Hand-over note: visit to the joint purchasing office of three national post operators

Their sorting centres still empty loaded parcel containers by hand. They want a floor-mounted six-axis robot arm that grips a container, lifts it, turns it over and sets it down at another station. The order is an open tender for 300 arms a year. Bids are scored on price and on ten years of upkeep by the centres' own fitters. Our factory cost should stay under 26,000 euros an arm, without the control cabinet.

What they need:
- Payload 130 kg with the gripper, centred up to 300 mm ahead of the tool face and 150 mm beside its axis.
- Reach 2139 mm from the upright axis to the wrist centre.
- Stations all round, with no dead sector.
- At least 120 deg/s about the upright axis and 280 deg/s at the tool.
- Return to a taught place within 0.5 mm.
- The front 600 mm of the arm enters container frames through openings 300 mm square. None of the robot's own cables may run there.
- At most 850 kg, because the centres' fork trucks move it.
- Paper dust must stay out of gears and contacts.
- ISO 10218-1. A mechanical limit must stop the upright axis at full speed and load, and a power cut must not drop the container.
- Bearings outside bought units in trade sizes, obtainable from several makers.

What it must fit:
- Floor plates with eight M20 anchors, at the corners of two rectangles of 300 × 400 mm, one turned by 90 degrees.
- Grippers with a 50 mm pilot, six M10 screws on a 125 mm circle or six on 92 mm, and two 10 mm dowels on the 125 mm circle.
- Cabinets with 400 V servo amplifiers, and cables ending in two heavy-duty plugs, EN 175301-801 size 24B.
- Gripper supply at the elbow: air at 6 bar, 24 V at 2 A, and fifteen signals.

---

**What the container asks of each joint**

I put the tool face 200 mm ahead of the wrist centre. The load's centre can then lie √(500² + 150²) = 522 mm from the J4 and J5 axes, which makes 1275 N × 0.522 m = 666 N m. The hand's own weight adds about 25 N m. J6 sees 1275 × 0.15 = 191 N m.

The reach fixes the links: 290 mm from the upright axis to the shoulder, an 890 mm lower arm, and a forearm 923 long and 260 above the elbow axis. 290 + 890 + √(260² + 923²) = 2139 mm. Stretched out, the load alone puts 3.02 kN m on J2 and 1.89 kN m on J3. I estimate 2.6 and 0.6 kN m more for the arm itself.

**Carrying the arm without a balancer**

A spring or gas balancer would allow a smaller J2 motor. It also adds a cylinder, pivots and a service item, and both price and upkeep are scored. A motor of 36 N m through 217:1 gives 36 × 217 × 0.8 = 6250 N m against about 5600, so the balancer goes. J3 gets 23 × 150 × 0.8 = 2760 N m against about 2500. A parallel linkage would bring the J3 motor down to the turret, but its rods limit how far the forearm folds. The motor sits on the elbow instead.

Gravity puts no torque on J1; only inertia does. At an estimated 1470 kg m² its 6900 N m peak gives 4.7 rad/s², so it reaches 140 deg/s in about half a second.

All six reducers are bought cycloidal units whose own main bearings carry the joints. A planetary head with 3 arcmin of play would let the load wander 2.3 mm at full stretch, far outside 0.5 mm.

**Nothing electric inside the container**

Motors on the forearm would be simpler to drive from, but their cables would have to enter the frame. I put three motors side by side behind the elbow and send the motion forward through three concentric shafts.

All three are the same 1.5 kW, 7.6 N m motor. J6 could use a smaller one, but a single type means 900 a year and one spare on the shelf. J4 and J5 are rated 720 N m against about 690. J6 is held to 325 N m to protect its reducer and bevel gears.

The spur wheels have 37, 46 and 52 teeth, growing toward the front. Each pinion can then pass the wheels behind its own when its motor is fitted. The J4 reducer sits near the wrist, so the forearm tube stands still and the J4 shaft carries 720 / 65 = 11 N m instead of the full torque.

The innermost shaft is 15 mm thick and turns at 325 × 81 / 6 = 4388 rpm. Between end bearings 702 mm apart it would whirl at about 3700 rpm. A needle bearing part-way along cuts the longest span to 518 mm and lifts that to about 6700 rpm.

At the wrist, one bevel pair drives the J5 reducer. A second pair, three spur gears and a third pair lead to J6. J6's reduction lies entirely in its last unit, so this train carries only 325 / 81 = 4 N m plus losses. The hand is held on both sides: by the J5 reducer on the right and by a 6813 ball bearing on the left.

**A whole turn and still a hard stop**

A fixed block and a turning pin would cost some 17 degrees of the circle. Here the 50 mm pin under the turret pushes a dog that slides 52 mm either way in a holder on the base. A buffer meets the holder at 181 degrees and solid metal at 182.

The drive's peak pushes with 6900 / 0.237 = 29 kN. At its steel's least strength the pin begins to yield near 53 kN and bends fully from about 90 kN, at 77 mm from its socket. It is soft S355, so an overrun bends a cheap pin, which is then replaced. Holder and dog are tempered 42CrMo4. Polyurethane pads limit J2 and J3.

**Iron below, aluminium above**

Every kilogram beyond the elbow loads J2 and J3, so the elbow housing and forearm are A356 aluminium; iron would weigh about 2.6 times as much at the same walls. The forearm tube, 133 mm across with an 11 mm wall, sees 13 MPa from the payload against the 29 I allow this alloy, which leaves room for shocks.

Turret and lower arm are ductile iron, and the base is grey iron. The wrist and hand housings are ductile iron too, despite their place: the wrist's neck must stay slim, with 7 mm of wall, and J5's 1500 N m peak puts about 50 MPa on it, close to aluminium's fatigue limit. The lower arm is hollow between its hubs. Its J2 joint has 33 M12 screws; the 27 on the outer circle alone hold 27 × 70 kN × 0.15 × 0.1 m = 28 kN m by friction, against a peak of 13.4.

**Making 300 a year**

Metal moulds would not pay at this number, so the large pieces are sand cast, with 1.5 degrees of draft, cored rooms and 3 mm of stock on most machined faces. The turret's and the lower arm's reducer seats are each bored in one set-up, which keeps them true to each other. A pilot centres each joint and a dowel in a radial slot only clocks it, so the two do not fight.

Our gears are hobbed and case-hardened, with ground flanks. Brackets are laser-cut sheet and need no tooling.

**Cables through a turning base**

The bundle rises through a 74 mm bore on the J1 axis. About 540 mm of it twists there by 180 degrees each way, or 333 degrees a metre, so I specify cables rated for 360. It then loops past the shoulder and elbow in a sleeve, with two ties at each end of a loop so that it cannot hinge on one.

The power and signal sockets, the earth bar and the encoder back-up cells sit in a box behind the base. Gripper air and signals end at a bracket on the elbow.

**Putting it together and keeping it running**

Assembly runs from the floor up: J1 unit, turret, J2 unit, lower arm, then the elbow built on a bench. The forearm goes on with its shafts already in. The wrist housing is screwed on bare, while a straight driver still reaches its screws, and the hand is built round it. The harness goes in through the open box, before its plate and covers close it.

Fitters change the cells under a lid and grease through plugs. Pins through reamed holes restore the zeros of J1 to J3; J4 to J6 have reamed holes for a gauge.

**Check against the brief**

- Payload and load centre: missed while the elbow's coves see 43 MPa where I allow 29. The holding torque is met by calculation; the reducers' tilting loads are to be confirmed and tested. J2 has about 10 % in hand and J4 and J5 about 4 %. Rated torque and top speed are not available together.
- Reach: met, 2139 mm.
- Stations all round: met, ±180 degrees.
- Speeds: met, 140 and 325 deg/s, the latter with J4 and J5 at rest. Their motion also turns the J6 motor, which already runs at 4388 of its 4500 rpm.
- Return within 0.5 mm: to be tested.
- Container opening: met. The straight hand reaches 123 mm from the forearm axis where 150 is free, and no robot cable passes the elbow.
- Mass: met by the arm as drawn, at 765 of 850 kg, to be weighed. Fork pockets screw to the turret, are extra and aren't drawn yet; with the thicker coves they must stay within the other 85 kg.
- Floor and gripper interfaces: met, with eight 22 mm holes on the two rectangles, a 50 mm pilot bore, six M10 threads on each circle and two 10 mm dowel holes on the 125 mm one.
- Cabinet interface: both sockets are size 24B, but the contact layout of the cabinets' plugs must still be asked of the buyer.
- Gripper supply: met, with seventeen signal cores, two more for 24 V at 2 A and a 12 × 8 mm air hose. It enters the box through its own M23 socket and air fitting, beside the cabinet's two plugs.
- Dust: missed. Lip seals, O-rings and gaskets close the gear rooms. The connector box has gaskets under its plate, lid and covers, and one round the cable duct where it meets the base, as the bare joint would let dust in. That one is glued to the base's upright face, so that it can't slip while the box goes on. It lies in a recess of the box inside the screws, so that they still clamp metal on metal and the earth screw stays tight. The screws' holes open into the box outside it, so sealant closes them round the four heads and the earth ring. But the box is open to the base through the duct, and dust can fall into the base down the cable tube. A split seal round the cables must close the duct; how it closes on each of them has to be worked out. Then a test must show that the contacts stay clean.
- ISO 10218-1 stop: missed. The pin must absorb an estimated 4.4 kJ and overlaps the dog by only 14 mm. Once bent by about 22 mm it meets the rim of its counterbore, 49 mm from the dog's push, which then rises to 90 × 77 / 49 = 141 kN. With the drive still pushing at 29 kN, that energy bends the pin by up to 22 + (4400 − 61 × 22) / (141 − 29) = 49 mm. The 56 mm below the rim then lean by about 40 degrees, and the middle of the pin's end lifts by 1 + 56 × (1 − cos 40°) = 14 mm, as much as it overlaps the dog. So the dog must stand taller, by an amount to be worked out with the load on its holder and on that rim, and a test must then show that the pin does not ride over. The standard's other clauses are to be assessed with the cabinet.
- Power cut: each motor has a spring-closed brake; holding to be tested. J2's must bear about 5600 / 217 = 26 N m, and the brakes' ratings are still to be had from the motor's maker.
- Trade bearings: missed by one, the needle bearing part-way along the J6 shaft. Its 15 × 20 × 16 mm is an uncommon size, for which a second maker is still to be confirmed. Failing one, a sintered bronze bush of 15 × 19 × 16 mm must replace it, if a trial with both shafts at top speed shows that it lasts. The common needle bearing is 21 mm across and would not slide in past the rear one's seat.
- Cost: not costed. The missing balancer, the common wrist motor, sand castings and sheet brackets serve it. The sum against 26,000 euros must be done before we bid.
- Ten years of upkeep: not worked out. The bid also needs the lives of reducers, seals and harness, and the fitters' hours.

Three weak spots stay open. At the ends of travel the harness loops close to radii of roughly 90 to 100 mm, which is tight for a 40 mm sleeve. If the makers of the cables and hose ask for more, the loops must be lengthened. The coves where the elbow's barrel meets its gear case work at an estimated 43 MPa reversed, against a fatigue limit near 58. A break there drops the container, so the housing must be thickened at the coves until they see at most 58 / 2 = 29 MPa. The thickness has to be worked out, and its weight comes off J2's and J3's margins. The turret's rear rib reaches an estimated 105 MPa at J2's peak. Its margin against fatigue has to be calculated, and the rib thickened if that is under the factor of two I ask of the coves. All three go on the endurance test.

Not yet in the model that follows:
- The taller dog, the thicker coves and the duct's split seal, without which no arm is released.
- The fork pockets, and a thicker rear rib on the turret if its fatigue margin is short.
- The bush that may replace the needle bearing, and longer harness loops if they are needed, which can wait for the makers' answers.

design.py (build123d, millimetres) builds the pieces and their assembly, and ends with product, the parts list, where each made piece names the folder of its shop programs. Its other words: bodies: what moves as one, the first standing still; joins: how the copies of a body hold; joints: a tree, each at 0 in the pose drawn; stops: copies that meet at the end of a range; couples: gears, screws, belts and cables; followers: pushed along until they touch; order: each copy with the way it comes from, and how far; show: about six seconds of the product at work; stands: false if it is held, hung or bolted down; mounted: what a wall, door or bench holds; pushed: stays until it is moved on; part_of: the larger machine; yearly: how many are made in a year; spec: the ratings, loads, sizes and flows of such a product; drives: what moves each axis; tools: tool points with their payload; harnesses: wires and cables with their ends, holds and runs, cut to length. Part 1 of 5:

FILE: design.py
"""Six-axis floor-mounted robot arm, 130 kg payload, 2139 reach.

Each link is drawn in its own frame: x forward, y to the robot's left, z up, with the lower arm upright and the
forearm level; the forearm itself is drawn with z forward and x down. A place is a Location on a finished face, its z pointing out of the metal.
"""
from collections import namedtuple
from functools import cache
from math import acos, atan2, cos, degrees, dist, hypot, pi, radians, sin, tan

from build123d import *


# ---------------------------------------------------------------- skeleton
SHOULDER_X, SHOULDER_Z = 290, 540
ARM_LENGTH = 890
ELBOW_RISE, FOREARM_LENGTH = 260, 923
FLANGE_REACH = 200
J1_POSE, J2_POSE, J3_POSE, J5_POSE = 6, -30, -2, 122
TRAVEL = {"J1": (-180, 180), "J2": (-90, 155), "J3": (-130, 80), "J4": (-360, 360), "J5": (-125, 125), "J6": (-360, 360)}
OVERTRAVEL = 2  # degrees from the end of a range to its stop pad

UP, DOWN = Rot(0, 0, 0), Rot(180, 0, 0)
RIGHT, LEFT = Rot(90, 0, 0), Rot(-90, 0, 0)
FRONT, BACK = Rot(0, 90, 0), Rot(0, -90, 0)

BASE = Rot(0, 0, -90)
TURRET = BASE * Rot(0, 0, J1_POSE)
ARM = TURRET * Pos(SHOULDER_X, 0, SHOULDER_Z) * Rot(0, J2_POSE, 0)
ELBOW = ARM * Pos(0, 0, ARM_LENGTH) * Rot(0, J3_POSE, 0)
FOREARM = ELBOW * Pos(0, 0, ELBOW_RISE) * FRONT
WRIST = ELBOW * Pos(FOREARM_LENGTH, 0, ELBOW_RISE)
SWING = WRIST * Rot(0, J5_POSE, 0)


def evenly(count, first=0):
    return tuple(first + 360 * k / count for k in range(count))


def grouped(middles, count, pitch):
    return tuple(middle + pitch * (k - (count - 1) / 2) for middle in middles for k in range(count))


def ring(place, circle, angles):
    return [place * Rot(0, 0, angle) * Pos(circle / 2, 0, 0) for angle in angles]


def corners(place, long, wide):
    return [place * Pos(x * long / 2, y * wide / 2, 0) for x, y in ((1, 1), (-1, 1), (-1, -1), (1, -1))]


def lifted(places, by):
    return [place * Pos(0, 0, by) for place in places]


def steps(*lengths):
    """Points (radius, z) along a row of (diameter, from, to)."""
    return [(d / 2, z) for d, *ends in lengths for z in ends]


# ---------------------------------------------------------------- fits and standard parts
SLIP, RUN, PRESS, SEAT = 0.04, 0.08, 0.02, 0.01  # on the shaft's diameter; SEAT is k5, for bearings from 45 up
DRAFT = tan(radians(1.5))
STOCK = 3  # on the machined faces of castings
LEAD_IN = 0.5
EDGE_BREAK = 0.3  # on the rims of milled faces, most of which are drawn square
PITCH = {3: 0.5, 4: 0.7, 5: 0.8, 6: 1, 8: 1.25, 10: 1.5, 12: 1.75, 16: 2, 20: 2.5}
CLEARANCE = {3: 3.4, 4: 4.5, 5: 5.5, 6: 6.6, 8: 9, 10: 11, 12: 13.5, 16: 17.5, 20: 22}
HEAD = {3: 5.5, 4: 7, 5: 8.5, 6: 10, 8: 13, 10: 16, 12: 18, 16: 24, 20: 30}  # ISO 4762
HEX_KEY = {3: 2.5, 4: 3, 5: 4, 6: 5, 8: 6, 10: 8, 12: 10, 16: 14, 20: 17}
PLUG_D, PLUG_PITCH, PLUG_LENGTH, PLUG_PROUD = 10, 1, 8, 2  # grease plug DIN 906, which seals in its taper thread
SPOT_FACE = 2
DOWEL_D, DOWEL_LONG = 10, 20  # ISO 8734
DOWEL_DEEP, DOWEL_SLOT = DOWEL_LONG / 2 + 1, (DOWEL_D + 1, DOWEL_D + 0.03, 3.5)  # the slot: long, wide (F8) and corner
ZERO_PIN, WRIST_ZERO_PIN = 8, 6  # gauge pins that enter reamed holes on both sides of a joint only at its zero
PAD_D, PAD_HEIGHT, PAD_STUD, PAD_STUD_LENGTH = 63, 50, 10, 14

Key = namedtuple("Key", "wide high long sunk")  # DIN 6885
MAIN_KEY, MOTOR_KEY, ROD_KEY = Key(10, 8, 40, 5), Key(6, 6, 22, 3.5), Key(5, 5, 12, 3)
J4_KEY, TUBE_KEY = Key(14, 6, 22, 4), Key(8, 5, 16, 3.1)  # the low form of part 3, for the hollow shafts of 45 and 30
KEY_GAP = 0.3

Bearing = namedtuple("Bearing", "bore d wide")
B6820, B6813, B6009, B6006 = Bearing(100, 125, 13), Bearing(65, 85, 10), Bearing(45, 75, 16), Bearing(30, 55, 13)
B6302, B16001, AXK1528 = Bearing(15, 42, 13), Bearing(12, 28, 7), Bearing(15, 28, 4)
HK3016, HK1812, HK1512, HK152016 = Bearing(30, 37, 16), Bearing(18, 24, 12), Bearing(15, 21, 12), Bearing(15, 20, 16)
# A drawn cup, and an outer ring that turns under its load, is gripped by its seat: N6 in steel, R6 in aluminium.
UNDER_N6, UNDER_R6 = 0.02, 0.03
J4_CUP_SEAT, ROD_CUP_SEAT, STEADY_CUP_SEAT, IDLER_SEAT = (bearing.d - UNDER_N6 for bearing in (HK3016, HK1512, HK152016, B16001))
PINION_CUP_SEAT = HK1812.d - UNDER_R6
RING_GRIP, RING_SLIDE, RACE_DEEP = 0.01, -0.02, 0.2  # the fits of the other ball bearings are drawn on their rings

Lip = namedtuple("Lip", "bore d wide")  # rotary shaft seals
TRUNNION_LIP, J4_LIP, J5_LIP, J5_TAIL_LIP, J6_LIP = Lip(65, 80, 7), Lip(60, 80, 8), Lip(30, 42, 7), Lip(30, 37, 4), Lip(15, 21, 3)

Clip = namedtuple("Clip", "groove rim thick slot")  # retaining rings and their grooves
SHAFT_CLIP_45, SHAFT_CLIP_30 = Clip(42.5, 51, 1.75, 1.85), Clip(29.2, 34, 1.5, 1.6)
SHAFT_CLIP_15, SHAFT_CLIP_12 = Clip(14.3, 18.5, 1, 1.1), Clip(11.5, 15, 1, 1.1)
BORE_CLIP_75, BORE_CLIP_55, BORE_CLIP_42 = Clip(78, 67, 2.5, 2.65), Clip(58, 49, 2, 2.15), Clip(44.5, 36.5, 1.75, 1.85)
BORE_CLIP_28 = Clip(29.4, 23.6, 1.2, 1.3)

Bolts = namedtuple("Bolts", "size long circle angles")
# A reducer's origin is its carrier's output face; the case flange begins `front` behind it. `face_seal`: the O-ring in that face.
Reducer = namedtuple("Reducer", "flange body carrier long front thick case_bolts carrier_bolts bore face_seal")
CASE_SETBACK, PILOT, REGISTER = 8, 5, 20
J2_GROUPS, J3_GROUPS = evenly(3, -30), evenly(3, -40)
R1 = Reducer(400, 332, 292, 112, 42, 25, Bolts(16, 50, 364, evenly(16, 11.25)), (Bolts(16, 60, 262, grouped(evenly(3, 69), 4, 12)),),
             ((88, -112, -68), (112, -68, -65), (B6820.d, -65, -8), (143, -8, 0)), 233)
R2 = Reducer(330, 284, 240, 141, 46, 28, Bolts(12, 50, 308, evenly(24, 7.5)),
             (Bolts(12, 50, 200, grouped(J2_GROUPS, 9, 11)), Bolts(12, 50, 162, grouped(J2_GROUPS, 2, 14))), ((58, -141, -84), (33, -84, 0)), 140)
R3 = Reducer(260, 220, 188, 116, 52, 22, Bolts(10, 40, 241, evenly(18, 10)), (Bolts(12, 45, 162, grouped(J3_GROUPS, 6, 14)),),
             ((58, -116, -58), (33, -58, 0)), R2.face_seal)
R4 = Reducer(182, 148, 124, 72, 27, 20, Bolts(8, 35, 165, evenly(16, 11.25)), (Bolts(10, 40, 98, evenly(9)),), ((46, -72, 0),), 60)
R5 = Reducer(196, 160, 132, 64, 33, 14, Bolts(8, 45, 178, grouped((118, -118), 8, 11.5) + grouped((23, -23), 2, 11.5)),
             (Bolts(10, 65, 104, grouped(evenly(3), 3, 21)),), ((34, -64, -16), (48, -16, 0)), 118)
R6 = Reducer(162, 126, 104, 54, 20, 14, Bolts(8, 30, 145, grouped(evenly(4, 45), 2, 22)), (Bolts(10, 25, 76, evenly(6, 30)),),
             ((31, -54, -48), (20, -48, 0)), 40)
# The J5 reducer's end shield is screwed to the back of its case, and stands clear of the wrist cover.
SHIELD_Z, SHIELD_THICK, SHIELD_SPIGOT, SHIELD_THREAD, SHIELD_BOLTS = -62, 5, 144, 6, Bolts(4, 10, 152, evenly(6, 30))
# J1's grease passes down the crank bores of the carrier to a port in the case, just over the lower seal.
J1_PORT_Z, J1_CRANKS, J1_CRANK_D = -96, ring(UP, 190, evenly(3, 9)), 30
J1_PORT = Pos(0, R1.body / 2, J1_PORT_Z) * LEFT
PIPE_LONG, PIPE_FLATS, PIPE_BORE = 50, 13, 6
R1_RATIO, R2_RATIO, R3_RATIO, R4_RATIO, R5_RATIO, R6_RATIO = 41, 217, 150, 65, 89, 81
DOWELS = {reducer: ring(UP, circle or reducer.carrier_bolts[0].circle, [angle])[0]
          for reducer, angle, circle in ((R1, 249, 0), (R2, 30, 0), (R3, 20, 0), (R4, 20, 0), (R5, 60, 0), (R6, 0, 66))}

# A motor's origin is its flange face, the shaft along +z, the sockets toward +x. A brake without a diameter has the frame's outline.
Motor = namedtuple("Motor", "frame flange stator brake encoder encoder_d spigot bolts shaft shaft_long key socket socket_d brake_d", defaults=[0])
M1 = Motor(176, 20, 200, 55, 38, 110, 114.3, Bolts(12, 35, 200, evenly(4, 45)), 35, 60, MAIN_KEY, 36, 40)
M2 = Motor(204, 20, 140, 36, 26, 110, 114.3, Bolts(12, 35, 235, evenly(4, 45)), 35, 60, MAIN_KEY, 20, 40, 136)
M3 = Motor(160, 20, 110, 30, 28, 104, 114.3, Bolts(12, 35, 185, evenly(4, 45)), 35, 60, MAIN_KEY, 20, 26)
MW = Motor(100, 13, 125, 38, 28, 64, 80, Bolts(8, 25, 115, evenly(4, 45)), 19, 40, MOTOR_KEY, 16, 21)
MOTOR_SPIGOT, MOTOR_SHOULDER = 5, 8
SEAL_CORD, SEAL_SQUEEZE, SEAL_GROOVE = 3, 0.6, 4
SEAL_MOUTH, SEAL_ENTRY = 1, 3  # a turned bore's lead-in for an O-ring: on the radius, and long
GASKET_FREE, GASKET_FITTED = 1, 0.8
MAIN_SEAL, WRIST_SEAL = 125, 86

Gear = namedtuple("Gear", "module teeth")
CENTRE_GEAR, J1_PINION = Gear(2.5, 86), Gear(2.5, 26)
# The wrist's wheels grow toward the front, so that a pinion passes those behind its own when its motor goes in.
Stage = namedtuple("Stage", "wheel pinion")
J4_STAGE, J5_STAGE, J6_STAGE = WRIST_STAGES = [Stage(Gear(2, wheel), Gear(2, pinion)) for wheel, pinion in ((52, 28), (46, 34), (37, 37))]
CROSS_GEAR, IDLER_TEETH = Gear(2, 21), Gear(2, 29)
BACKLASH = 0.05
# A mitre gear's origin is its cone's apex. `grip`: its bore's interference; `reliefs`: the wider steps in front of that bore.
Mitre = namedtuple("Mitre", "module teeth face bore front back hub key grip reliefs", defaults=[()])
J5_MITRE = Mitre(2.5, 25, 11, 30, 25, 80, 46, TUBE_KEY, PRESS, ((36, 25, 44), (30.4, 44, 56)))
INPUT_MITRE = J5_MITRE._replace(back=58, reliefs=((36, 25, 33),))
J6_MITRE = Mitre(2, 20, 8, 15, 16, 31, AXK1528.d, ROD_KEY, PRESS)
CROSS_MITRE = J6_MITRE._replace(hub=25, grip=RING_SLIDE)
MITRE_NOSE = J6_MITRE.front - 3  # a small mitre gear's shaft stands out for a circlip
MITRE_GROOVE = (SHAFT_CLIP_15.groove, J6_MITRE.front - SHAFT_CLIP_15.slot, SHAFT_CLIP_15.slot)
J5_MITRE_CLIP, INPUT_MITRE_CLIP = (mitre.reliefs[0][2] for mitre in (J5_MITRE, INPUT_MITRE))
INPUT_MITRE_GROOVE = (SHAFT_CLIP_30.groove, INPUT_MITRE_CLIP - SHAFT_CLIP_30.slot, SHAFT_CLIP_30.slot)
SHIM = 1  # picked at assembly to set a mesh or an end play


def mitre_key_z(mitre):
    return (max([mitre.front, *(end for _, _, end in mitre.reliefs)]) + mitre.back) / 2


def tip_d(gear):
    return gear.module * (gear.teeth + 2)


def centres(a, b):
    return a.module * (a.teeth + b.teeth) / 2


def bolt_ring(place, bolts, lift=0):
    return ring(place * Pos(0, 0, lift), bolts.circle, bolts.angles)


def carrier_ring(place, reducer, lift=0):
    return [spot for bolts in reducer.carrier_bolts for spot in bolt_ring(place, bolts, lift)]


def piloted(d):
    """A spigot for a bore of d, with the mean play of H7/f7."""
    return d - round(SLIP + d / 3000, 2)


def seal_groove(d, z):
    """(diameter, from, wide) of the O-ring's groove in a spigot for a bore of d."""
    return d - 2 * (SEAL_CORD - SEAL_SQUEEZE), z - SEAL_GROOVE / 2, SEAL_GROOVE


def spigot_seal(d):
    """The bore of the O-ring in that groove."""
    return int(seal_groove(d, 0)[0])


def case_seal_z(reducer):
    return -reducer.front - reducer.thick - 6


def case_seat(output, reducer):
    return output * Pos(0, 0, -reducer.front - reducer.thick)


# Machined features. A Pocket is round (a diameter) or oblong (long, wide, corner); it clears `above` over its place and
# `deep` under it, round an opening `cored` across; `lead_in` is its chamfer's angle to the axis; `rims` are the
# heights over its place at which its edges are drawn broken.
# Holes are "drill", "flat", "ream", "tap" or "plug" (tapped through).
Pocket = namedtuple("Pocket", "name places size deep above cored lead_in rims", defaults=(0, 0, 0, 0, ()))
Holes = namedtuple("Holes", "name places d deep kind", defaults=("drill",))
FOR_SPIGOT, FOR_SEAL = 45, 30


def dowel_holes(*places):
    return Holes("Dowel holes", places, DOWEL_D, DOWEL_DEEP, "ream")


def dowel_slots(*places):
    """A pilot centres the piece and the dowel only clocks it, so the dowel's free end lies in a slot that points at the axis."""
    return Pocket("Dowel slots", places, DOWEL_SLOT, DOWEL_DEEP)


# ---------------------------------------------------------------- harness brackets
SHEET, STAY_SHEET = 3, 5
BRIDGE_LONG, BRIDGE_WIDE, BRIDGE_TOP, BRIDGE_HIGH, BRIDGE_SHEET = 50, 100, 64, 17, 2
BRIDGE_HOLES = (34, 86)
TIE_SLOT, TIE_SPAN = (12, 4), 42
TIE_PAIR = [Pos(x, 0, 0) for x in (-14, 14)]  # two ties hold each end of a loop straight, so that it cannot hinge on one
CLAMP, CLAMP_BORE, CLAMP_SCREW = (30, 86, 33), 40, (6, 80)  # half a DIN 3015-1 group 6 clamp, with its rubber insert
CLAMP_HOLES = ring(UP, 66, (90, 270))
FLOOR_CLAMP = Pos(-125, 0, 21)
TURRET_BRIDGE = Rot(0, 0, -42) * Pos(0, -141, 303)
ARM_BRIDGES = [Pos(0, y, z) * RIGHT * Rot(0, 0, 90) for y, z in ((-132, 210), (-158, 605))]
ELBOW_BRIDGE = Pos(117, 0, 396) * Rot(0, 0, 90)

# ---------------------------------------------------------------- base and connector box
FOOT, FOOT_WAIST, FOOT_EAR, FOOT_CORNER, FOOT_THICK = 448, 438, 112, 28, 26
FLOOR_SPACINGS = (300, 400)
DRUM_D, DRUM_WALL, DRUM_FLOOR, DRUM_RING = 412, 32, 16, 45
DUCT_X, DUCT_WIDE, DUCT_TOP = -265, 250, 156
DUCT_WINDOW, DUCT_Z = (96, 170, 25), 80
J1_OUTPUT = Pos(0, 0, 252)
DRUM_TOP = case_seat(J1_OUTPUT, R1)
DUCT_FACE = Pos(DUCT_X, 0, DUCT_Z) * BACK
FLOOR_WASHER = 3
FLOOR_BOLT_GRIP = FOOT_THICK - SPOT_FACE + FLOOR_WASHER  # the bolts are M20 x 70, cut off at the floor
FLOOR_BOLTS = lifted(corners(UP, *FLOOR_SPACINGS) + corners(UP, *FLOOR_SPACINGS[::-1]), FOOT_THICK - SPOT_FACE)
LEVELLING = corners(Pos(0, 0, FOOT_THICK), 394, 394)
BOX_BOLTS = corners(DUCT_FACE, 90, 220)
BASE_BOND = DUCT_FACE * Pos(0, 110, 0)
DRAIN = Pos(0, 140, 0) * DOWN * Rot(0, 0, 90)  # for what falls down the cable tube
# J1 stop: a pin under the turret pushes a dog along the holder's slot, so that J1 has its whole turn. A buffer meets the
# holder at 181 degrees, and solid metal at 182.
STOP_R = 237
STOP_SEAT = Pos(-STOP_R, 0, DUCT_TOP + STOCK)
HOLDER, HOLDER_FEET = (50, 220, 50), 10  # its feet straddle a land on the base, which takes the blow off the screws
HOLDER_RELIEF = 0.4  # over the land, so that only the feet bear
DOG_WIDE, DOG_LONG, DOG_FOOT, DOG_TOOTH, DOG_TOP, DOG_PLAY, DOG_TRAVEL = 32, 44, 18, 20, 68, 0.3, 52
BUFFER_D, BUFFER_LONG, BUFFER_SQUEEZE = 16, 10, 3
HOLDER_GAP, HOLDER_SLOT = (DOG_LONG + 2 * (DOG_TRAVEL + end) for end in (BUFFER_LONG, BUFFER_SQUEEZE))
DOG_AXIS = Pos(0, 0, DOG_FOOT / 2) * LEFT
HOLDER_TOP, HOLDER_SOLE = Pos(0, 0, HOLDER[2]) * Rot(0, 0, 90), DOWN * Rot(0, 0, 90)
HOLDER_BOLTS, HOLDER_BOLT_Z, HOLDER_SCREW = corners(UP, 25, 194), 37, (12, 70)
J1_ZERO = Pos(18, 40, HOLDER[2])
HOLDER_CUTS = (
    Pocket("Gap between the feet", lifted([HOLDER_SOLE], HOLDER_FEET), (HOLDER_GAP, HOLDER[0] + 26, 11), HOLDER_FEET + HOLDER_RELIEF),
    Pocket("Dog's way", [HOLDER_SOLE], (HOLDER_GAP, DOG_WIDE + 2 * DOG_PLAY, 5.5), DOG_FOOT + DOG_PLAY),
    Pocket("Tooth slot", [HOLDER_TOP], (HOLDER_SLOT, DOG_TOOTH + 2 * DOG_PLAY, 5.5), HOLDER[2] - DOG_FOOT),
    Holes("Corner reliefs", corners(HOLDER_SOLE * Pos(0, 0, -DOG_FOOT), HOLDER_SLOT - 5, DOG_TOOTH + 2 * DOG_PLAY - 5), 8, HOLDER[2] - DOG_FOOT + 1),
    Holes("Screw holes", lifted(HOLDER_BOLTS, HOLDER[2]), CLEARANCE[12], HOLDER[2] + HOLDER_FEET + 1),
    Holes("Counterbores", lifted(HOLDER_BOLTS, HOLDER[2]), 20, HOLDER[2] - HOLDER_BOLT_Z, "flat"),
    Holes("Zero pin hole", [J1_ZERO], ZERO_PIN, 10, "ream"),
)
DOG_CUTS = (Pocket("Tooth flanks", [Pos(side * (DOG_TOOTH / 2 + 15), 0, DOG_TOP) * Rot(0, 0, 90) for side in (1, -1)], (DOG_LONG + 26, 30, 11), DOG_TOP - DOG_FOOT),)
BASE_CUTS = (
    Pocket("Floor face", [DOWN], (2 * -DUCT_X + 20, FOOT + 10, 0), above=STOCK),
    Pocket("Reducer face", [DRUM_TOP], DRUM_D + 8, above=STOCK, cored=R1.body - 2 * STOCK),
    Pocket("Drain groove", [DRAIN], (190, 24, 11), 4),
    Pocket("Stop holder land", [STOP_SEAT * Pos(-6, 0, 0) * Rot(0, 0, 90)], (HOLDER_GAP + 36, HOLDER[0] + 18, 11), above=STOCK),
    Pocket("Stop holder steps", [STOP_SEAT * Pos(0, side * ((HOLDER_GAP - RUN) / 2 + 28), 0) for side in (1, -1)], (HOLDER[0] + 24, 56, 11), HOLDER_FEET),
    Pocket("Reducer seat", [DRUM_TOP], R1.body, DRUM_RING + 1, cored=R1.body - 2 * STOCK, lead_in=FOR_SPIGOT),
    Holes("Bolt spot faces", lifted(FLOOR_BOLTS, 6), 40, 6, "flat"),
    Holes("Floor holes", FLOOR_BOLTS, CLEARANCE[20], FOOT_THICK),
    Holes("Levelling threads", LEVELLING, 12, FOOT_THICK + 4, "tap"),
    Holes("Reducer threads", bolt_ring(DRUM_TOP, R1.case_bolts), 16, 29, "tap"),
    Holes("Stop holder threads", [STOP_SEAT * hole for hole in lifted(HOLDER_BOLTS, -HOLDER_FEET)], 12, 26, "tap"),
    Holes("Drain pipe hole", lifted([J1_OUTPUT * J1_PORT], 42), PIPE_FLATS + 5, 44),
    Holes("Clamp threads", [FLOOR_CLAMP * hole for hole in CLAMP_HOLES], 6, FLOOR_CLAMP.position.Z + 2, "tap"),
    Pocket("Box face", [DUCT_FACE], (DUCT_TOP + 20, DUCT_WIDE + 20, 0), above=STOCK + 5),
    Holes("Box threads", BOX_BOLTS, 8, 16, "tap"),
    Holes("Earth thread", [BASE_BOND], 6, 14, "tap"),
)

BOX_DEEP, BOX_WIDE, BOX_BOTTOM, BOX_WALL = 120, 296, 8, 13
TOWER_WIDE, TOWER_TOP = 220, 248
BOX_X, BOX_Z = DUCT_X - BOX_DEEP / 2, (BOX_BOTTOM + DUCT_TOP) / 2
BOX_BACK = Pos(DUCT_X - BOX_DEEP, 0, BOX_Z) * BACK
BOX_TOP = Pos(BOX_X, 0, TOWER_TOP)
BOX_SIDES = [Pos(BOX_X, -BOX_WIDE / 2, BOX_Z) * RIGHT, Pos(BOX_X, BOX_WIDE / 2, BOX_Z) * LEFT]
BOX_COVER, BOX_COVER_HOLES = (112, 138, 6), corners(Pos(9, 0, 0), 58, 108)
SIDE_WINDOW = (76, 84, 14)
DUCT_GASKET, DUCT_RECESS = (120, 194, 37), (122, 196, 38)  # inside the box's screws, which still clamp metal on metal
LID, LID_HOLES = (BOX_DEEP - 2, TOWER_WIDE - 4, 8), corners(UP, 104, 200) + corners(UP, 104, 70)
PLATE_HIGH, PLATE_LIP = DUCT_TOP - BOX_BOTTOM, 45
PLATE_WINDOW, PLATE_WINDOW_X = (110, BOX_WIDE - 2 * BOX_WALL - 4, 8), -4
PLATE_HOLES = corners(UP, PLATE_HIGH - BOX_WALL - 50, BOX_WIDE - BOX_WALL) + corners(Pos(PLATE_WINDOW_X, 0, 0), 124, 100)
SOCKET_PLACES = [Pos(x, 20, 0) * Rot(0, 0, 90) for x in (-27, 29)]
SOCKET_WINDOW, SOCKET_HOLES, SOCKET_FLANGE, SOCKET_HIGH = (112, 36, 3), (130, 35), (140, 45, 5), 28  # EN 175301-801 size 24B
USER_INLET, USER_SOCKET_D, USER_SOCKET_HOLES = Pos(20, -80, 0), 25, corners(UP, 28, 28)
AIR_INLET, UNION_D, UNION_PITCH, UNION_LONG = Pos(-27, -72, 0), 22, 1, 20
EARTH_PLACE, EARTH_NUT, EARTH_RING = Pos(-40, 110, 0), 5.2, 0.8  # a ring terminal between two nuts
EARTH_WASHER = 0.7  # serrated, on a land that is masked from the paint
EARTH_BAR, BAR_SIZE, BAR_WAYS, BAR_PITCH, BAR_THREAD = Pos(12, 123, 0), (68, 10, 18), 9, 7, 6
BAR_HOLES = ring(EARTH_BAR, 56, (0, 180))
BOARD, BOARD_HOLES, BOARD_THICK, BOARD_SPACER = (76, 170, 3), corners(UP, 66, 160), 1.6, 8
CELLS = [Pos(-26, y, 0) for y in (72, 54, 36)]  # the plus pins of three AA holders
CELL_PEG_D, CELL_PEGS = 2.6, [Pos(2.75, 6, 0), Pos(49.25, -6, 0)]
BOX_CUTS = (
    Pocket("Base face", [Pos(DUCT_X, 0, TOWER_TOP / 2) * FRONT], (TOWER_TOP + 20, BOX_WIDE + 20, 0), above=STOCK),
    Pocket("Gasket recess", [DUCT_FACE * DOWN], DUCT_RECESS, GASKET_FITTED),
    Holes("Bolt holes", [place * DOWN for place in BOX_BOLTS], CLEARANCE[8], BOX_WALL + 2),
    Holes("Earth hole", [BASE_BOND * DOWN], CLEARANCE[6], BOX_WALL + 2),
    Pocket("Plate face", [Pos(DUCT_X - BOX_DEEP, 0, TOWER_TOP / 2) * BACK], (TOWER_TOP + 20, BOX_WIDE + 20, 0), above=STOCK),
    Pocket("Cover faces", BOX_SIDES, (BOX_DEEP + 10, PLATE_HIGH + 10, 0), above=STOCK + 3),
    Pocket("Side windows", BOX_SIDES, SIDE_WINDOW, BOX_WALL + 1),
    Pocket("Lid face", [BOX_TOP], (BOX_DEEP + 10, TOWER_WIDE + 20, 0), above=STOCK + 3),
    Pocket("Battery window", [BOX_TOP], (86, 184, 11), BOX_WALL + 1),
    Holes("Plate threads", [BOX_BACK * hole for hole in PLATE_HOLES], 5, 10, "tap"),
    Holes("Cover threads", [side * hole for side in BOX_SIDES for hole in BOX_COVER_HOLES], 6, BOX_WALL + 3, "tap"),
    Holes("Tower threads", [Pos(BOX_X + x, -TOWER_WIDE / 2 - 1, TOWER_TOP - 9) * RIGHT for x in (-16, 16)], 5, 7, "tap"),
    Holes("Lid threads", [BOX_TOP * hole for hole in LID_HOLES], 6, 12, "tap"),
)

# ---------------------------------------------------------------- turret
DECK_D, DECK_BOTTOM, DECK_TOP, DECK_BOLT_Z = 400, J1_OUTPUT.position.Z - PILOT, 305, 288
RAIL_LONG, RAIL_Z, RAIL_HOLES, RAIL_PAD = 284, 281, (-122, -35, 35, 122), 5
RAILS = [Pos(0, -203, RAIL_Z) * RIGHT, Pos(0, 216, RAIL_Z) * LEFT]  # for the two fork pockets
# The J1 stop pin hangs in a socket under the neck, by a set screw in its groove; a counterbore leaves it room to bend
PIN_BOSS, PIN_BOSS_D, PIN_ROOM_D, PIN_ROOM, PIN_SOCKET = Pos(STOP_R, 0, 269), 104, 66, 28, 99
PIN_D, PIN_LONG, PIN_SCREW, PIN_SCREW_Z, PIN_GROOVE = 50, 155, (10, 16), 73, 46
PIN_SCREW_SEAT = PIN_BOSS * Pos(0, -PIN_GROOVE / 2 - PIN_SCREW[1], PIN_SCREW_Z) * RIGHT
J1_EAR, J1_EAR_THICK = Pos(0, 0, 65) * STOP_SEAT * J1_ZERO, 18
SHOULDER_ROWS = ((-41, 189), (0, 191), (60, 187), (118, 178))  # y, radius
SHOULDER_EDGE = 18
J1_MOTOR_ANGLE = 135
J1_MOTOR_SEAT = Rot(0, 0, J1_MOTOR_ANGLE) * Pos(centres(CENTRE_GEAR, J1_PINION), 0, 330)
DECK_ROOM_D, PINION_ROOM_D, PINION_ROOM = tip_d(CENTRE_GEAR) + 8, 84, 71
CENTRE_BOSS_D, CENTRE_BOSS_TOP, TUBE_D = 150, 320, 84
CENTRE_GEAR_Z, CENTRE_GEAR_WIDE = 258, 22
CENTRE_BEARING_Z = CENTRE_GEAR_Z + CENTRE_GEAR_WIDE + 4
CENTRE_BOLTS = Bolts(6, 25, 124, evenly(6))
J2_CARRIER_Y = -72
J2_OUTPUT = Pos(SHOULDER_X, J2_CARRIER_Y, SHOULDER_Z) * RIGHT
J2_SEAT = case_seat(J2_OUTPUT, R2)
J2_SKIRT = Pos(SHOULDER_X, SHOULDER_ROWS[0][0], SHOULDER_Z) * RIGHT
J2_MOTOR_SEAT = Pos(SHOULDER_X, 100, SHOULDER_Z) * LEFT
J2_WELL_D, J2_ROOM, J2_ZERO_R = 300, 70, 179
STOP_Y = -88
FRONT_STOP, REAR_STOP = Pos(205, STOP_Y, 298) * FRONT, Pos(0, STOP_Y, 372)
# The rib from the rear post ties the neck down against the J2 moment: it sweeps up into the neck's back and flares into its sides.
RIB_WIDE, RIB_RIGHT_X, RIB_LEFT_Y, RIB_FOOT_Z, RIB_SWEEP, RIB_FLARES = 50, 85, 15, 360, (92, 120), (40, 14)
NECK_WINDOW = Pos(90, 54, 355) * FRONT
DECK_BOSS = Pos(119, -119, DECK_TOP + 12)
SKIRT_NOTCHES, NOTCH_DEEP = ring(J2_SKIRT, 350, (52, -52)), 14
EYE_SEAT = Pos(SHOULDER_X, 0, SHOULDER_Z) * Rot(0, 26, 0) * Pos(0, 0, SHOULDER_ROWS[1][1] + 2)
POST_FOOT = Pos(44, 162, DECK_TOP - SPOT_FACE)
POST_HOLES = [Pos(x, 0, 0) for x in (-28, 28)]
POST_WIDE, POST_HIGH, POST_SOLE, POST_TOE = 90, 190, 42, 17
TURRET_PLUGS = ring(Pos(0, 0, DECK_TOP), 196, (40, 200)) + ring(J2_MOTOR_SEAT * Pos(0, 0, STOCK), 252, (0, 70, 110, 180, 250, 290))
TURRET_CUTS = (
    Pocket("Underside", [Pos(0, 0, DECK_BOTTOM) * DOWN], R1.body + 20, above=STOCK, cored=DECK_ROOM_D),
    Pocket("Carrier pilot", [Pos(0, 0, DECK_BOTTOM) * DOWN], R1.carrier, PILOT, cored=DECK_ROOM_D, lead_in=FOR_SPIGOT),
    Pocket("Centre bearing seat", [Pos(0, 0, CENTRE_BEARING_Z) * DOWN], B6820.d, B6820.wide, cored=78, lead_in=FOR_SPIGOT),
    Pocket("Inner ring relief", [Pos(0, 0, CENTRE_BEARING_Z + B6820.wide) * DOWN], 114, 2, cored=78),
    Pocket("Cable tube bore", [Pos(0, 0, CENTRE_BEARING_Z + B6820.wide + 2) * DOWN], TUBE_D, 22, cored=78, lead_in=FOR_SEAL),
    Pocket("Stop pin room", [PIN_BOSS * DOWN], PIN_ROOM_D, PIN_ROOM, above=12, cored=PIN_D - 2 * STOCK),
    Pocket("Stop pin socket", [PIN_BOSS * Pos(0, 0, PIN_ROOM) * DOWN], PIN_D, PIN_SOCKET - PIN_ROOM),
    Pocket("J1 motor face", [J1_MOTOR_SEAT], (M1.frame + 14, M1.frame + 14, 20), above=STOCK, cored=50, rims=(0,)),
    Pocket("J1 motor pilot", [J1_MOTOR_SEAT], M1.spigot, MOTOR_SPIGOT + 2, cored=PINION_ROOM_D, lead_in=FOR_SPIGOT),
    Pocket("Pinion room floor", [J1_MOTOR_SEAT * Pos(0, 0, -PINION_ROOM)], PINION_ROOM_D - 4, STOCK),
    Pocket("Carrier counterbores", carrier_ring(Pos(0, 0, DECK_BOLT_Z), R1), 26, above=46,
           rims=(DECK_TOP - DECK_BOLT_Z, J1_MOTOR_SEAT.position.Z - DECK_BOLT_Z)),
    Pocket("Bridge land", [TURRET_BRIDGE], (60, 106, 11), above=STOCK),
    Pocket("Post land", [POST_FOOT], (POST_WIDE + 10, POST_SOLE + 14, 11), above=STOCK, rims=(SPOT_FACE,)),
    Pocket("Skirt face", [J2_SKIRT], 2 * SHOULDER_ROWS[0][1] + 4, above=STOCK, cored=R2.flange + 8, rims=(0,)),
    Pocket("Skirt notches", SKIRT_NOTCHES, (70, 136, 11), NOTCH_DEEP, rims=(-NOTCH_DEEP, 0)),
    Pocket("J2 reducer face", [J2_SEAT], R2.flange + 4, above=STOCK, cored=R2.body - 2 * STOCK),
    Pocket("J2 reducer seat", [J2_SEAT], R2.body, REGISTER + 1, cored=R2.body - 2 * STOCK, lead_in=FOR_SEAL),
    Pocket("J2 motor face", [J2_MOTOR_SEAT], (M2.frame + 4, M2.frame + 4, 20), above=STOCK, cored=70, rims=(STOCK,)),
    Pocket("J2 motor pilot", [J2_MOTOR_SEAT], M2.spigot, 29, cored=M2.spigot - 2 * STOCK, lead_in=FOR_SPIGOT),
    Holes("Carrier holes", carrier_ring(Pos(0, 0, DECK_BOLT_Z), R1), CLEARANCE[16], 38),
    Holes("Stop pin thread", lifted([PIN_SCREW_SEAT], 2), PIN_SCREW[0], PIN_SCREW[1] + 4, "tap"),
    Holes("J1 motor threads", bolt_ring(J1_MOTOR_SEAT, M1.bolts), 12, 21, "tap"),
    Holes("J2 reducer threads", bolt_ring(J2_SEAT, R2.case_bolts), 12, 26, "tap"),
    Holes("J2 motor threads", bolt_ring(J2_MOTOR_SEAT, M2.bolts), 12, 18, "tap"),
    Holes("Fork pocket threads", [rail * Pos(x, 0, RAIL_PAD * (abs(x) > 100)) for rail in RAILS for x in RAIL_HOLES], 16, 22, "tap"),
    dowel_slots(J1_OUTPUT * DOWELS[R1] * DOWN),
    Holes("Zero pin holes", [J1_EAR, J2_SKIRT * Pos(-J2_ZERO_R, 0, 0)], ZERO_PIN, J1_EAR_THICK + 1, "ream"),
    Holes("Eye bolt thread", [EYE_SEAT], 12, 16, "tap"),
    Holes("Deck boss thread", [DECK_BOSS], 6, 12, "tap"),
    Holes("Pad threads", [FRONT_STOP, REAR_STOP], PAD_STUD, 18, "tap"),
    Holes("Bracket threads", corners(TURRET_BRIDGE, *BRIDGE_HOLES) + [POST_FOOT * hole for hole in POST_HOLES], 6, 12, "tap"),
    Holes("Grease holes", TURRET_PLUGS, PLUG_D, 31, "plug"),
)

# ---------------------------------------------------------------- lower arm
HUB2_R, WAIST, HUB3_R, HUB2_BLEND, HUB3_BLEND = 170, 108, 136, 500, 600
ARM_PARTING_Y, ARM_EDGE, ARM_WALL = -96, 20, 16
HUB2_Y, HUB2_FACE_R, HUB3_Y, HUB3_FACE_R, TROUGH = -104, 126, -152, 97, 45
ARM_INNER = ((-200, -45), (230, -45), (560, -74), (680, -76), (760, -90), (1060, -90))  # z, y
ARM_OUTER = ((-200, -120), (-20, -120), (215, -180), (1060, -180))
TROUGH_FLOOR = ((-200, HUB2_Y - STOCK), (128, HUB2_Y - STOCK), (168, -134), (250, -134), (430, -160), (650, -160), (800, -184))
ARM_WINDOWS, ARM_WINDOW_D = (290, 470, 650), 64  # core prints
HUB_MIDDLE, GATE_FLAT = 136, 0.4  # the hubs' middles stay as cast; the gate is ground off under the lower hub
SEAT_MIDDLE, SEAT_RELIEF = 128, 5  # under each carrier the cast skin lies well below the milled seat
J3_CARRIER_Y = -126
ARM_J2, ARM_J3 = Pos(0, J2_CARRIER_Y, 0) * RIGHT, Pos(0, J3_CARRIER_Y, ARM_LENGTH) * RIGHT
HUB2, HUB3 = Pos(0, HUB2_Y, 0) * RIGHT, Pos(0, HUB3_Y, ARM_LENGTH) * RIGHT
HUB2_BACK, HUB3_BACK = Pos(0, ARM_INNER[0][1], 0) * LEFT, Pos(0, ARM_INNER[-1][1], ARM_LENGTH) * LEFT
ARM_PLUGS = [HUB2 * Pos(-10, -50, 0), HUB3 * Pos(-17, -40, 0)]
J2_EAR = Pos(-J2_ZERO_R, -100, 0) * RIGHT
J3_ZERO_ANGLE, J3_ZERO_Y = 42, -141
ARM_BOND = Pos(-30, -140, 320) * RIGHT
ARM_CUTS = (
    Pocket("J2 carrier pilot", [ARM_J2 * DOWN * Pos(0, 0, PILOT)], R2.carrier, PILOT, cored=SEAT_MIDDLE - 2 * STOCK, lead_in=FOR_SPIGOT),
    Pocket("J3 carrier pilot", [ARM_J3 * DOWN * Pos(0, 0, PILOT)], R3.carrier, PILOT, cored=SEAT_MIDDLE - 2 * STOCK, lead_in=FOR_SPIGOT),
    Pocket("Shoulder hub face", [HUB2], 2 * HUB2_FACE_R - 16, above=STOCK, cored=HUB_MIDDLE, rims=(STOCK,)),
    Pocket("Elbow hub face", [HUB3], 2 * HUB3_FACE_R - 6, above=STOCK, cored=HUB_MIDDLE, rims=(STOCK,)),
    Pocket("Bridge lands", ARM_BRIDGES, (60, 108, 9), above=6, rims=(SPOT_FACE,)),
    Pocket("Earth land", [ARM_BOND], 30, above=8),
    Holes("J2 carrier holes", carrier_ring(HUB2, R2), CLEARANCE[12], J2_CARRIER_Y - HUB2_Y + 1),
    Holes("J3 carrier holes", carrier_ring(HUB3, R3), CLEARANCE[12], J3_CARRIER_Y - HUB3_Y + 1),
    Holes("Bridge threads", [hole for place in ARM_BRIDGES for hole in corners(place, *BRIDGE_HOLES)], 6, 18, "tap"),
    Holes("Earth thread", [ARM_BOND], 6, 18, "tap"),
    dowel_slots(ARM_J2 * DOWELS[R2] * DOWN, ARM_J3 * DOWELS[R3] * DOWN),
    Holes("J2 zero pin hole", [J2_EAR], ZERO_PIN, HUB2_BACK.position.Y - J2_EAR.position.Y, "ream"),
    Holes("J3 zero pin hole", [Pos(0, J3_ZERO_Y, ARM_LENGTH) * Rot(0, J3_ZERO_ANGLE, 0) * Pos(0, 0, HUB3_R - 1)], ZERO_PIN, 14, "ream"),
    Holes("Grease holes", ARM_PLUGS, PLUG_D, 35, "plug"),
)

# ---------------------------------------------------------------- elbow
BARREL_R, BARREL_Y, WEB_Y, SHROUD_Y, SHROUD_FOOT = 142, (-87, 24), -75, 84, -30
CASE_BACK, CASE_FRONT = 80, 220
CASE_ROWS = ((CASE_BACK - STOCK, 132, 50), (150, 138, 85), (CASE_FRONT + STOCK, 143, 128))  # x, half width, corner
SIDE_COVE, TOP_COVE, SHROUD_COVE = 45, 30, 12  # where the barrel meets the gear case and the shroud
GUSSET, GUSSET_Z = (34, 74, 26), 110  # under the gear case, between the J3 and J4 motors
GEAR_ROOM, GEAR_ROOM_D, GEAR_ROOM_COVES, TAIL_ROOM_D, TAIL_ROOM = (100, 191), 238, (4, 14), 22, 4
FOREARM_SPIGOT = 112
FOREARM_BOLTS, FOREARM_WASHER = Bolts(12, 40, 226, evenly(10)), 2.5  # 80 N m, on hardened washers
FOREARM_DOWEL = ring(UP, FOREARM_BOLTS.circle, [18])[0]
J3_OUTPUT = Pos(0, J3_CARRIER_Y, 0) * RIGHT
J3_SEAT = case_seat(J3_OUTPUT, R3)
J3_SKIRT = Pos(0, BARREL_Y[0], 0) * RIGHT
J3_ROOM = 46
J3_MOTOR_SEAT = Pos(0, 20, 0) * LEFT
ELBOW_FACE = Pos(CASE_FRONT, 0, ELBOW_RISE) * FRONT
WRIST_MOTOR_SEATS = [Pos(CASE_BACK, centres(*stage) * cos(radians(angle)), ELBOW_RISE + centres(*stage) * sin(radians(angle))) * BACK
                     for stage, angle in zip(WRIST_STAGES, (-45, 45, 130))]
PINION_NOSE_X = GEAR_ROOM[1] + 1  # the long J4 and J5 pinions run in needle bearings in the front wall
ELBOW_STOP_Y = -123
DOWN_STOP, BACK_STOP = Pos(190, ELBOW_STOP_Y, 135) * DOWN, Pos(45, ELBOW_STOP_Y, 192) * BACK
EQUIPMENT_PAD, EQUIPMENT_SIZE = Pos(197, -38, 420), (46, 124)
ELBOW_RIGHT, ELBOW_LEFT = Pos(165, -143, 275) * RIGHT, Pos(180, 143, ELBOW_RISE) * LEFT
SIDE_HOLES = [Pos(0, y, 0) for y in (-21, 21)]
ZERO_BLOCK, ZERO_SEAT, ZERO_HOLES = (26, 40, 40), 4, ring(UP, 24, (90, 270))
ELBOW_ZERO = Pos(0, -118, 0) * RIGHT * Rot(0, 0, 90 - J3_ZERO_ANGLE) * Pos(190, 0, 0)
SKIRT_DRAIN = Pos(0, -80, 0) * Rot(0, 120, 0) * Pos(0, 0, BARREL_R - 1)
SIDE_PLUG = Pos(-45, 0, 0)
ELBOW_PLUGS = [ELBOW_LEFT * SIDE_PLUG, Pos(CASE_BACK - STOCK, -50, ELBOW_RISE - 57) * BACK, Pos(0, BARREL_Y[1], -97) * LEFT]
ELBOW_CUTS = (
    Pocket("Skirt face", [J3_SKIRT], 2 * BARREL_R + 4, above=STOCK, cored=R3.flange - 4),
    Pocket("J3 flange room", [J3_SKIRT], R3.flange + 4, J3_SEAT.position.Y - BARREL_Y[0], cored=R3.flange - 2),
    Pocket("Skirt notch", ring(J3_SKIRT, 270, [-8]), (46, 84, 11), 6),
    Pocket("J3 reducer face", [J3_SEAT], R3.body + 20, above=STOCK, cored=R3.body - 2 * STOCK),
    Pocket("J3 reducer seat", [J3_SEAT], R3.body, J3_ROOM - 4, cored=R3.body - 2 * STOCK, lead_in=FOR_SEAL),
    Pocket("Bracket lands", [ELBOW_RIGHT, ELBOW_LEFT * Pos(-20, 0, 0)], (110, 90, 11), above=STOCK),
    Pocket("Zero block seat", [ELBOW_ZERO * Pos(0, 0, ZERO_SEAT) * Rot(0, 0, 90)], (ZERO_BLOCK[1], ZERO_BLOCK[0] + 12, 5.5), ZERO_SEAT, above=12),
    Pocket("J3 motor face", [J3_MOTOR_SEAT], (M3.frame + 8, M3.frame + 8, 11), above=BARREL_Y[1] - J3_MOTOR_SEAT.position.Y),
    Pocket("J3 motor pilot", [J3_MOTOR_SEAT], M3.spigot, 27, cored=M3.spigot - 2 * STOCK, lead_in=FOR_SPIGOT),
    Pocket("Forearm face", [ELBOW_FACE], (350, 330, 0), above=STOCK),
    Pocket("Forearm pilot", [ELBOW_FACE], FOREARM_SPIGOT, CASE_FRONT - GEAR_ROOM[1] + 1, cored=FOREARM_SPIGOT - 2 * STOCK, lead_in=FOR_SEAL),
    Pocket("Wrist motor faces", WRIST_MOTOR_SEATS, (MW.frame + 6, MW.frame + 6, 11), above=STOCK),
    Pocket("Wrist motor pilots", WRIST_MOTOR_SEATS, MW.spigot, GEAR_ROOM[0] - CASE_BACK + 8, cored=60, lead_in=FOR_SPIGOT),
    Pocket("Equipment pad", [EQUIPMENT_PAD], (70, 140, 0), above=STOCK + 3),
    Pocket("Bridge land", [ELBOW_BRIDGE], (70, 106, 11), above=STOCK + 3),
    Holes("J3 reducer threads", bolt_ring(J3_SEAT, R3.case_bolts), 10, 21, "tap"),
    Holes("J3 motor threads", bolt_ring(J3_MOTOR_SEAT, M3.bolts), 12, 18, "tap"),
    Holes("Forearm threads", bolt_ring(ELBOW_FACE, FOREARM_BOLTS), 12, 22.5, "tap"),
    dowel_slots(ELBOW_FACE * FOREARM_DOWEL),
    Holes("Pinion bearing seats", lifted(WRIST_MOTOR_SEATS[:2], CASE_BACK - GEAR_ROOM[1]), PINION_CUP_SEAT, HK1812.wide + 2, "ream"),
    Holes("Skirt drain", [SKIRT_DRAIN], 6, 10),
    Holes("Wrist motor threads", [hole for seat in WRIST_MOTOR_SEATS for hole in bolt_ring(seat, MW.bolts)], 8, 14, "tap"),
    Holes("Equipment threads", [EQUIPMENT_PAD * Pos(x, y, 0) for x in (-11, 11) for y in (-45, 0, 45)], 8, 14, "tap"),
    Holes("Pad threads", [DOWN_STOP, BACK_STOP], PAD_STUD, 18, "tap"),
    Holes("Bracket threads", [side * hole for side in (ELBOW_RIGHT, ELBOW_LEFT) for hole in SIDE_HOLES], 8, 15, "tap"),
    Holes("Bridge threads", corners(ELBOW_BRIDGE, *BRIDGE_HOLES), 6, 12, "tap"),
    Holes("Zero block threads", [ELBOW_ZERO * hole for hole in ZERO_HOLES], 6, 14, "tap"),
    Holes("Grease holes", ELBOW_PLUGS, PLUG_D, 30, "plug"),
)

# ---------------------------------------------------------------- forearm and its three shafts (stations from J3)
J4_OUTPUT_X = 704
FOREARM_END = J4_OUTPUT_X - R4.front - R4.thick
FOREARM_FLANGE_D, FOREARM_FLANGE, FOREARM_D, BULGE_D, FOREARM_WALL = 268, 18, 133, 189, 11
FOREARM_START, ROOT_BEARING_X, FOREARM_SEAL_X = 196, 210, 212
FOREARM_WEB, FRONT_BEARING_X = (541, 574), 545  # the wall that bears the J4 shaft and closes the J4 reducer's room
FOREARM_SKIN = ((100, CASE_FRONT + FOREARM_FLANGE), (FOREARM_D / 2, 272), (FOREARM_D / 2, 520), (BULGE_D / 2, 596), (92, FOREARM_END))
BULGE_CREST = Pos(BULGE_D / 2 - 1, 0, 605) * FRONT
FOREARM_PLUGS = [Rot(0, 0, -52) * BULGE_CREST]
J4_ZERO = Rot(0, 0, 90)
FOREARM_HOLES = (
    Holes("Flange holes", bolt_ring(Pos(0, 0, CASE_FRONT) * DOWN, FOREARM_BOLTS), CLEARANCE[12], FOREARM_FLANGE + 1),
    Holes("J4 reducer threads", bolt_ring(Pos(0, 0, FOREARM_END), R4.case_bolts), 8, 18, "tap"),
    Holes("Dress pack threads", [Rot(0, 0, a) * BULGE_CREST * Pos(x, 0, 0) for a in (-96, -77) for x in (-7, 14)], 5, 10, "tap"),
    Holes("Grease hole", FOREARM_PLUGS, PLUG_D, 26, "plug"),
    dowel_holes(Pos(0, 0, CASE_FRONT) * FOREARM_DOWEL * DOWN),
    Holes("Zero pin holes", [J4_ZERO * BULGE_CREST * Pos(x, 0, 0) for x in (-40, 0)], WRIST_ZERO_PIN, 9, "ream"),
)
# The J6 shaft runs inside the J5 shaft on needles, between two thrust bearings; no needle lies under a pressed hub.
# Each thrust bearing is backed over its whole track: by a collar on the J5 shaft's end, and by a shim and a hub.
COLLAR_D, COLLAR_THICK, COLLAR_SPIGOT, CUP_SUNK = 29, 3, 1.5, 2
WHEEL_WIDE, J6_WHEEL_WIDE, SHAFT_TAIL, J6_TAIL = 18, 14, 6, 4
J4_WHEEL_X, J5_WHEEL_X, J6_WHEEL_X = 168, 140, 105
J4_SHAFT_X, J6_SHAFT_X = J4_WHEEL_X - SHAFT_TAIL, J6_WHEEL_X - J6_TAIL
J5_SHAFT_X = J6_WHEEL_X + J6_WHEEL_WIDE + SHIM + AXK1528.wide + COLLAR_THICK
J5_SHAFT_END = FOREARM_LENGTH - J6_MITRE.back - SHIM - AXK1528.wide - COLLAR_THICK
J4_SOCKET_X, J4_SOCKET_DEEP = FRONT_BEARING_X + B6009.wide, 29
J4_SHAFT_LONG = J4_SOCKET_X + J4_SOCKET_DEEP - 1 - J4_SHAFT_X
J5_SHAFT_LONG = J5_SHAFT_END - J5_SHAFT_X
J5_APEX_Z, J6_APEX_Z = FOREARM_LENGTH - J5_SHAFT_X, FOREARM_LENGTH - J6_SHAFT_X

J6_SHAFT_LONG = J6_APEX_Z - MITRE_NOSE
J5_SHAFT_BORE, SPACER_LONG, NOSE_SLEEVE_LONG, SHAFT_ENTRY = 18, 4, 40, (0.5, 2)
ROD_BEARINGS_X = (J5_SHAFT_X + CUP_SUNK, FOREARM_LENGTH - J5_MITRE.back - HK1512.wide, J5_SHAFT_END - CUP_SUNK - HK1512.wide)
STEADY_Z = 184
J5_SHAFT_SEATS = (
    Holes("Rear bearing seat", [DOWN], ROD_CUP_SEAT, CUP_SUNK + HK1512.wide + J6_LIP.wide, "ream"),
    Holes("Passage", [DOWN], HK152016.d + 0.5, STEADY_Z - 1),
    Holes("Steady bearing seat", [DOWN], STEADY_CUP_SEAT, STEADY_Z + HK152016.wide, "ream"),
    Holes("Front bearing seat", [Pos(0, 0, J5_SHAFT_LONG)], ROD_CUP_SEAT, J5_SHAFT_END - ROD_BEARINGS_X[1], "ream"),
)
NOSE_END_X = FOREARM_LENGTH - J5_MITRE.back - SPACER_LONG
NOSE_BEARING_X = NOSE_END_X - 2 * B6006.wide - NOSE_SLEEVE_LONG
J4_KEYS = (35, J4_SHAFT_LONG - 14)
J5_KEYS = (J5_WHEEL_X - J5_SHAFT_X + WHEEL_WIDE / 2, J5_APEX_Z - mitre_key_z(J5_MITRE))
J6_KEYS = (J6_TAIL + J6_WHEEL_WIDE / 2, J6_APEX_Z - mitre_key_z(J6_MITRE))
J4_GROOVE = SHAFT_TAIL - SHAFT_CLIP_45.slot
J5_GROOVES = [x - J5_SHAFT_X for x in (J5_WHEEL_X - SHAFT_CLIP_30.slot, J5_WHEEL_X + WHEEL_WIDE, NOSE_BEARING_X - SHAFT_CLIP_30.slot, FOREARM_LENGTH - J5_MITRE_CLIP)]
J6_GROOVES = (J6_TAIL - SHAFT_CLIP_15.slot, J6_APEX_Z - J6_MITRE.front)

# ---------------------------------------------------------------- wrist
ADAPTER_X, ADAPTER_D, ADAPTER_LONG, ADAPTER_PILOT, NOSE_D = J4_OUTPUT_X - PILOT, 148, 39, 76, 66
ADAPTER_BOLT_Z, NECK_SEAL_Z, NOSE_START = 28, ADAPTER_LONG + 5, ADAPTER_LONG + 10
NOSE_SEAT = NOSE_BEARING_X - ADAPTER_X
NOSE_GROOVE = NOSE_END_X - ADAPTER_X
ADAPTER_LIP_Z = NOSE_SEAT - 4 - J5_LIP.wide
ADAPTER_RIM = Pos(ADAPTER_D / 2, 0, 12) * FRONT
ADAPTER_PLUG = Rot(0, 0, 180) * ADAPTER_RIM * Pos(-2, 0, 0)
NECK_X, NECK_FLANGE, NECK_D, NECK_BORE = ADAPTER_X + ADAPTER_LONG - FOREARM_LENGTH, 10, 84, 70
NECK_CHAMFER = 3  # cast on the flange's rim, where 1 of it stays after the screw seats are faced
# No screw stands behind the head's flange, so that a straight driver reaches them all; 35 N m
NECK_BOLTS, NECK_SPOT_D = Bolts(8, 25, 130, grouped([90], 11, 20) + grouped([270], 5, 20)), 113
NECK_DOWEL = ring(UP, NECK_BOLTS.circle, [210])[0]
NECK_FACE = Pos(NECK_X, 0, 0) * BACK
J5_CARRIER_Y, J5_SPIGOT, HEAD_Y, HEAD_FLANGE_D = -43, 72, 41, 128
J5_OUTPUT = Pos(0, J5_CARRIER_Y, 0) * LEFT
HEAD_RIGHT, HEAD_LEFT = J5_OUTPUT * DOWN, Pos(0, HEAD_Y, 0) * LEFT
HEAD_R = NECK_D / 2 + 2
HEAD_PLUG = Rot(0, -30, 0) * Pos(HEAD_R, 4, 0) * FRONT
TRUNNION_SPIGOT, TRUNNION_TOP, TRUNNION_BOLT_Y = 47, 67, 63
TRUNNION_BOLTS = Bolts(4, 30, 55, (0, 60, 120, 240, 300))
WRIST_CUTS = (
    Pocket("Carrier face", [HEAD_RIGHT], HEAD_FLANGE_D + 8, above=STOCK, cored=J5_SPIGOT - 2 * STOCK),
    Pocket("Carrier pilot", [HEAD_RIGHT], J5_SPIGOT, 24, cored=J5_SPIGOT - 2 * STOCK, lead_in=FOR_SPIGOT),
    Pocket("Trunnion face", [HEAD_LEFT], NECK_D + 14, above=2 * STOCK, cored=TRUNNION_SPIGOT - 2 * STOCK),
    Pocket("Trunnion pilot", [HEAD_LEFT], TRUNNION_SPIGOT, 28, cored=TRUNNION_SPIGOT - 2 * STOCK, lead_in=FOR_SPIGOT),
    Pocket("Neck face", [NECK_FACE], ADAPTER_D + 8, above=STOCK, cored=NECK_BORE),
    Pocket("Neck pilot", [NECK_FACE], ADAPTER_PILOT, 12, cored=NECK_BORE, lead_in=FOR_SEAL),
    Holes("Carrier threads", carrier_ring(HEAD_RIGHT, R5), 10, 18, "tap"),
    dowel_slots(J5_OUTPUT * DOWELS[R5] * DOWN, FRONT * Pos(0, 0, NECK_X) * NECK_DOWEL * DOWN),
    Holes("Trunnion threads", bolt_ring(HEAD_LEFT, TRUNNION_BOLTS), 4, 10, "tap"),
    Holes("Neck holes", bolt_ring(NECK_FACE, NECK_BOLTS), CLEARANCE[8], NECK_FLANGE + 1),
    Holes("Grease hole", [HEAD_PLUG], PLUG_D, 12, "plug"),
    Holes("Zero pin hole", [Pos(0, 32, HEAD_R)], WRIST_ZERO_PIN, 8, "ream"),
)

FORK_Y, RING_D, LEG_Y, LEG_R, LEG_END_R, HAND_D = 45, 200, 80, 54, 42, 170
CROSS_PITCH = centres(CROSS_GEAR, IDLER_TEETH)
CROSS_BEARINGS_Y, CROSS_GEAR_Y, CROSS_GEAR_WIDE, LEG_FLOOR_Y = (J6_MITRE.back + SHIM, 49), 68, 11, 67
SUPPORT_FLOOR_Y, SUPPORT_FLOAT = 54, 0.5  # the J5 reducer alone locates the hand along its axis
SUPPORT_Y = SUPPORT_FLOOR_Y + SUPPORT_FLOAT
IDLER_HOLE, CROSS_PASSAGE, LEG_ROOM = 9, 36, (CROSS_PITCH + 52, 52, 25)
UPPER_CROSS, IDLER, LOWER_CROSS = (Pos(k * CROSS_PITCH, 0, 0) * LEFT for k in range(3))
J6_APEX = Pos(2 * CROSS_PITCH, 0, 0) * FRONT
RING_FACE = J5_OUTPUT * Pos(0, 0, -R5.front) * DOWN
LEG_FACE = UPPER_CROSS * Pos(0, 0, LEG_Y)
J6_OUTPUT = Pos(180, 0, 0) * FRONT
J6_SEAT = case_seat(J6_OUTPUT, R6)
GEAR_COVER_THICK = 5
GEAR_COVER_PLUG = Pos(-33, 0, GEAR_COVER_THICK)
GEAR_COVER_CUTS = (Holes("Grease hole", [GEAR_COVER_PLUG], PLUG_D, PLUG_LENGTH, "plug"),)
GEAR_COVER_HOLES = ring(UP, 2 * LEG_R - 12, (80, 147, 213, 280)) + ring(Pos(2 * CROSS_PITCH, 0, 0), 2 * LEG_END_R - 12, (-105, -45, 45, 105))
SWING_PLUG = RING_FACE * Pos(117, 0, 0)
SWING_ZEROS = [Pos(0, y, LEG_R + 0.5) for y in (51, 74)] + [Pos(x, 0, HAND_D / 2 - 0.5) for x in (127, 140)]  # for J5 and for J6
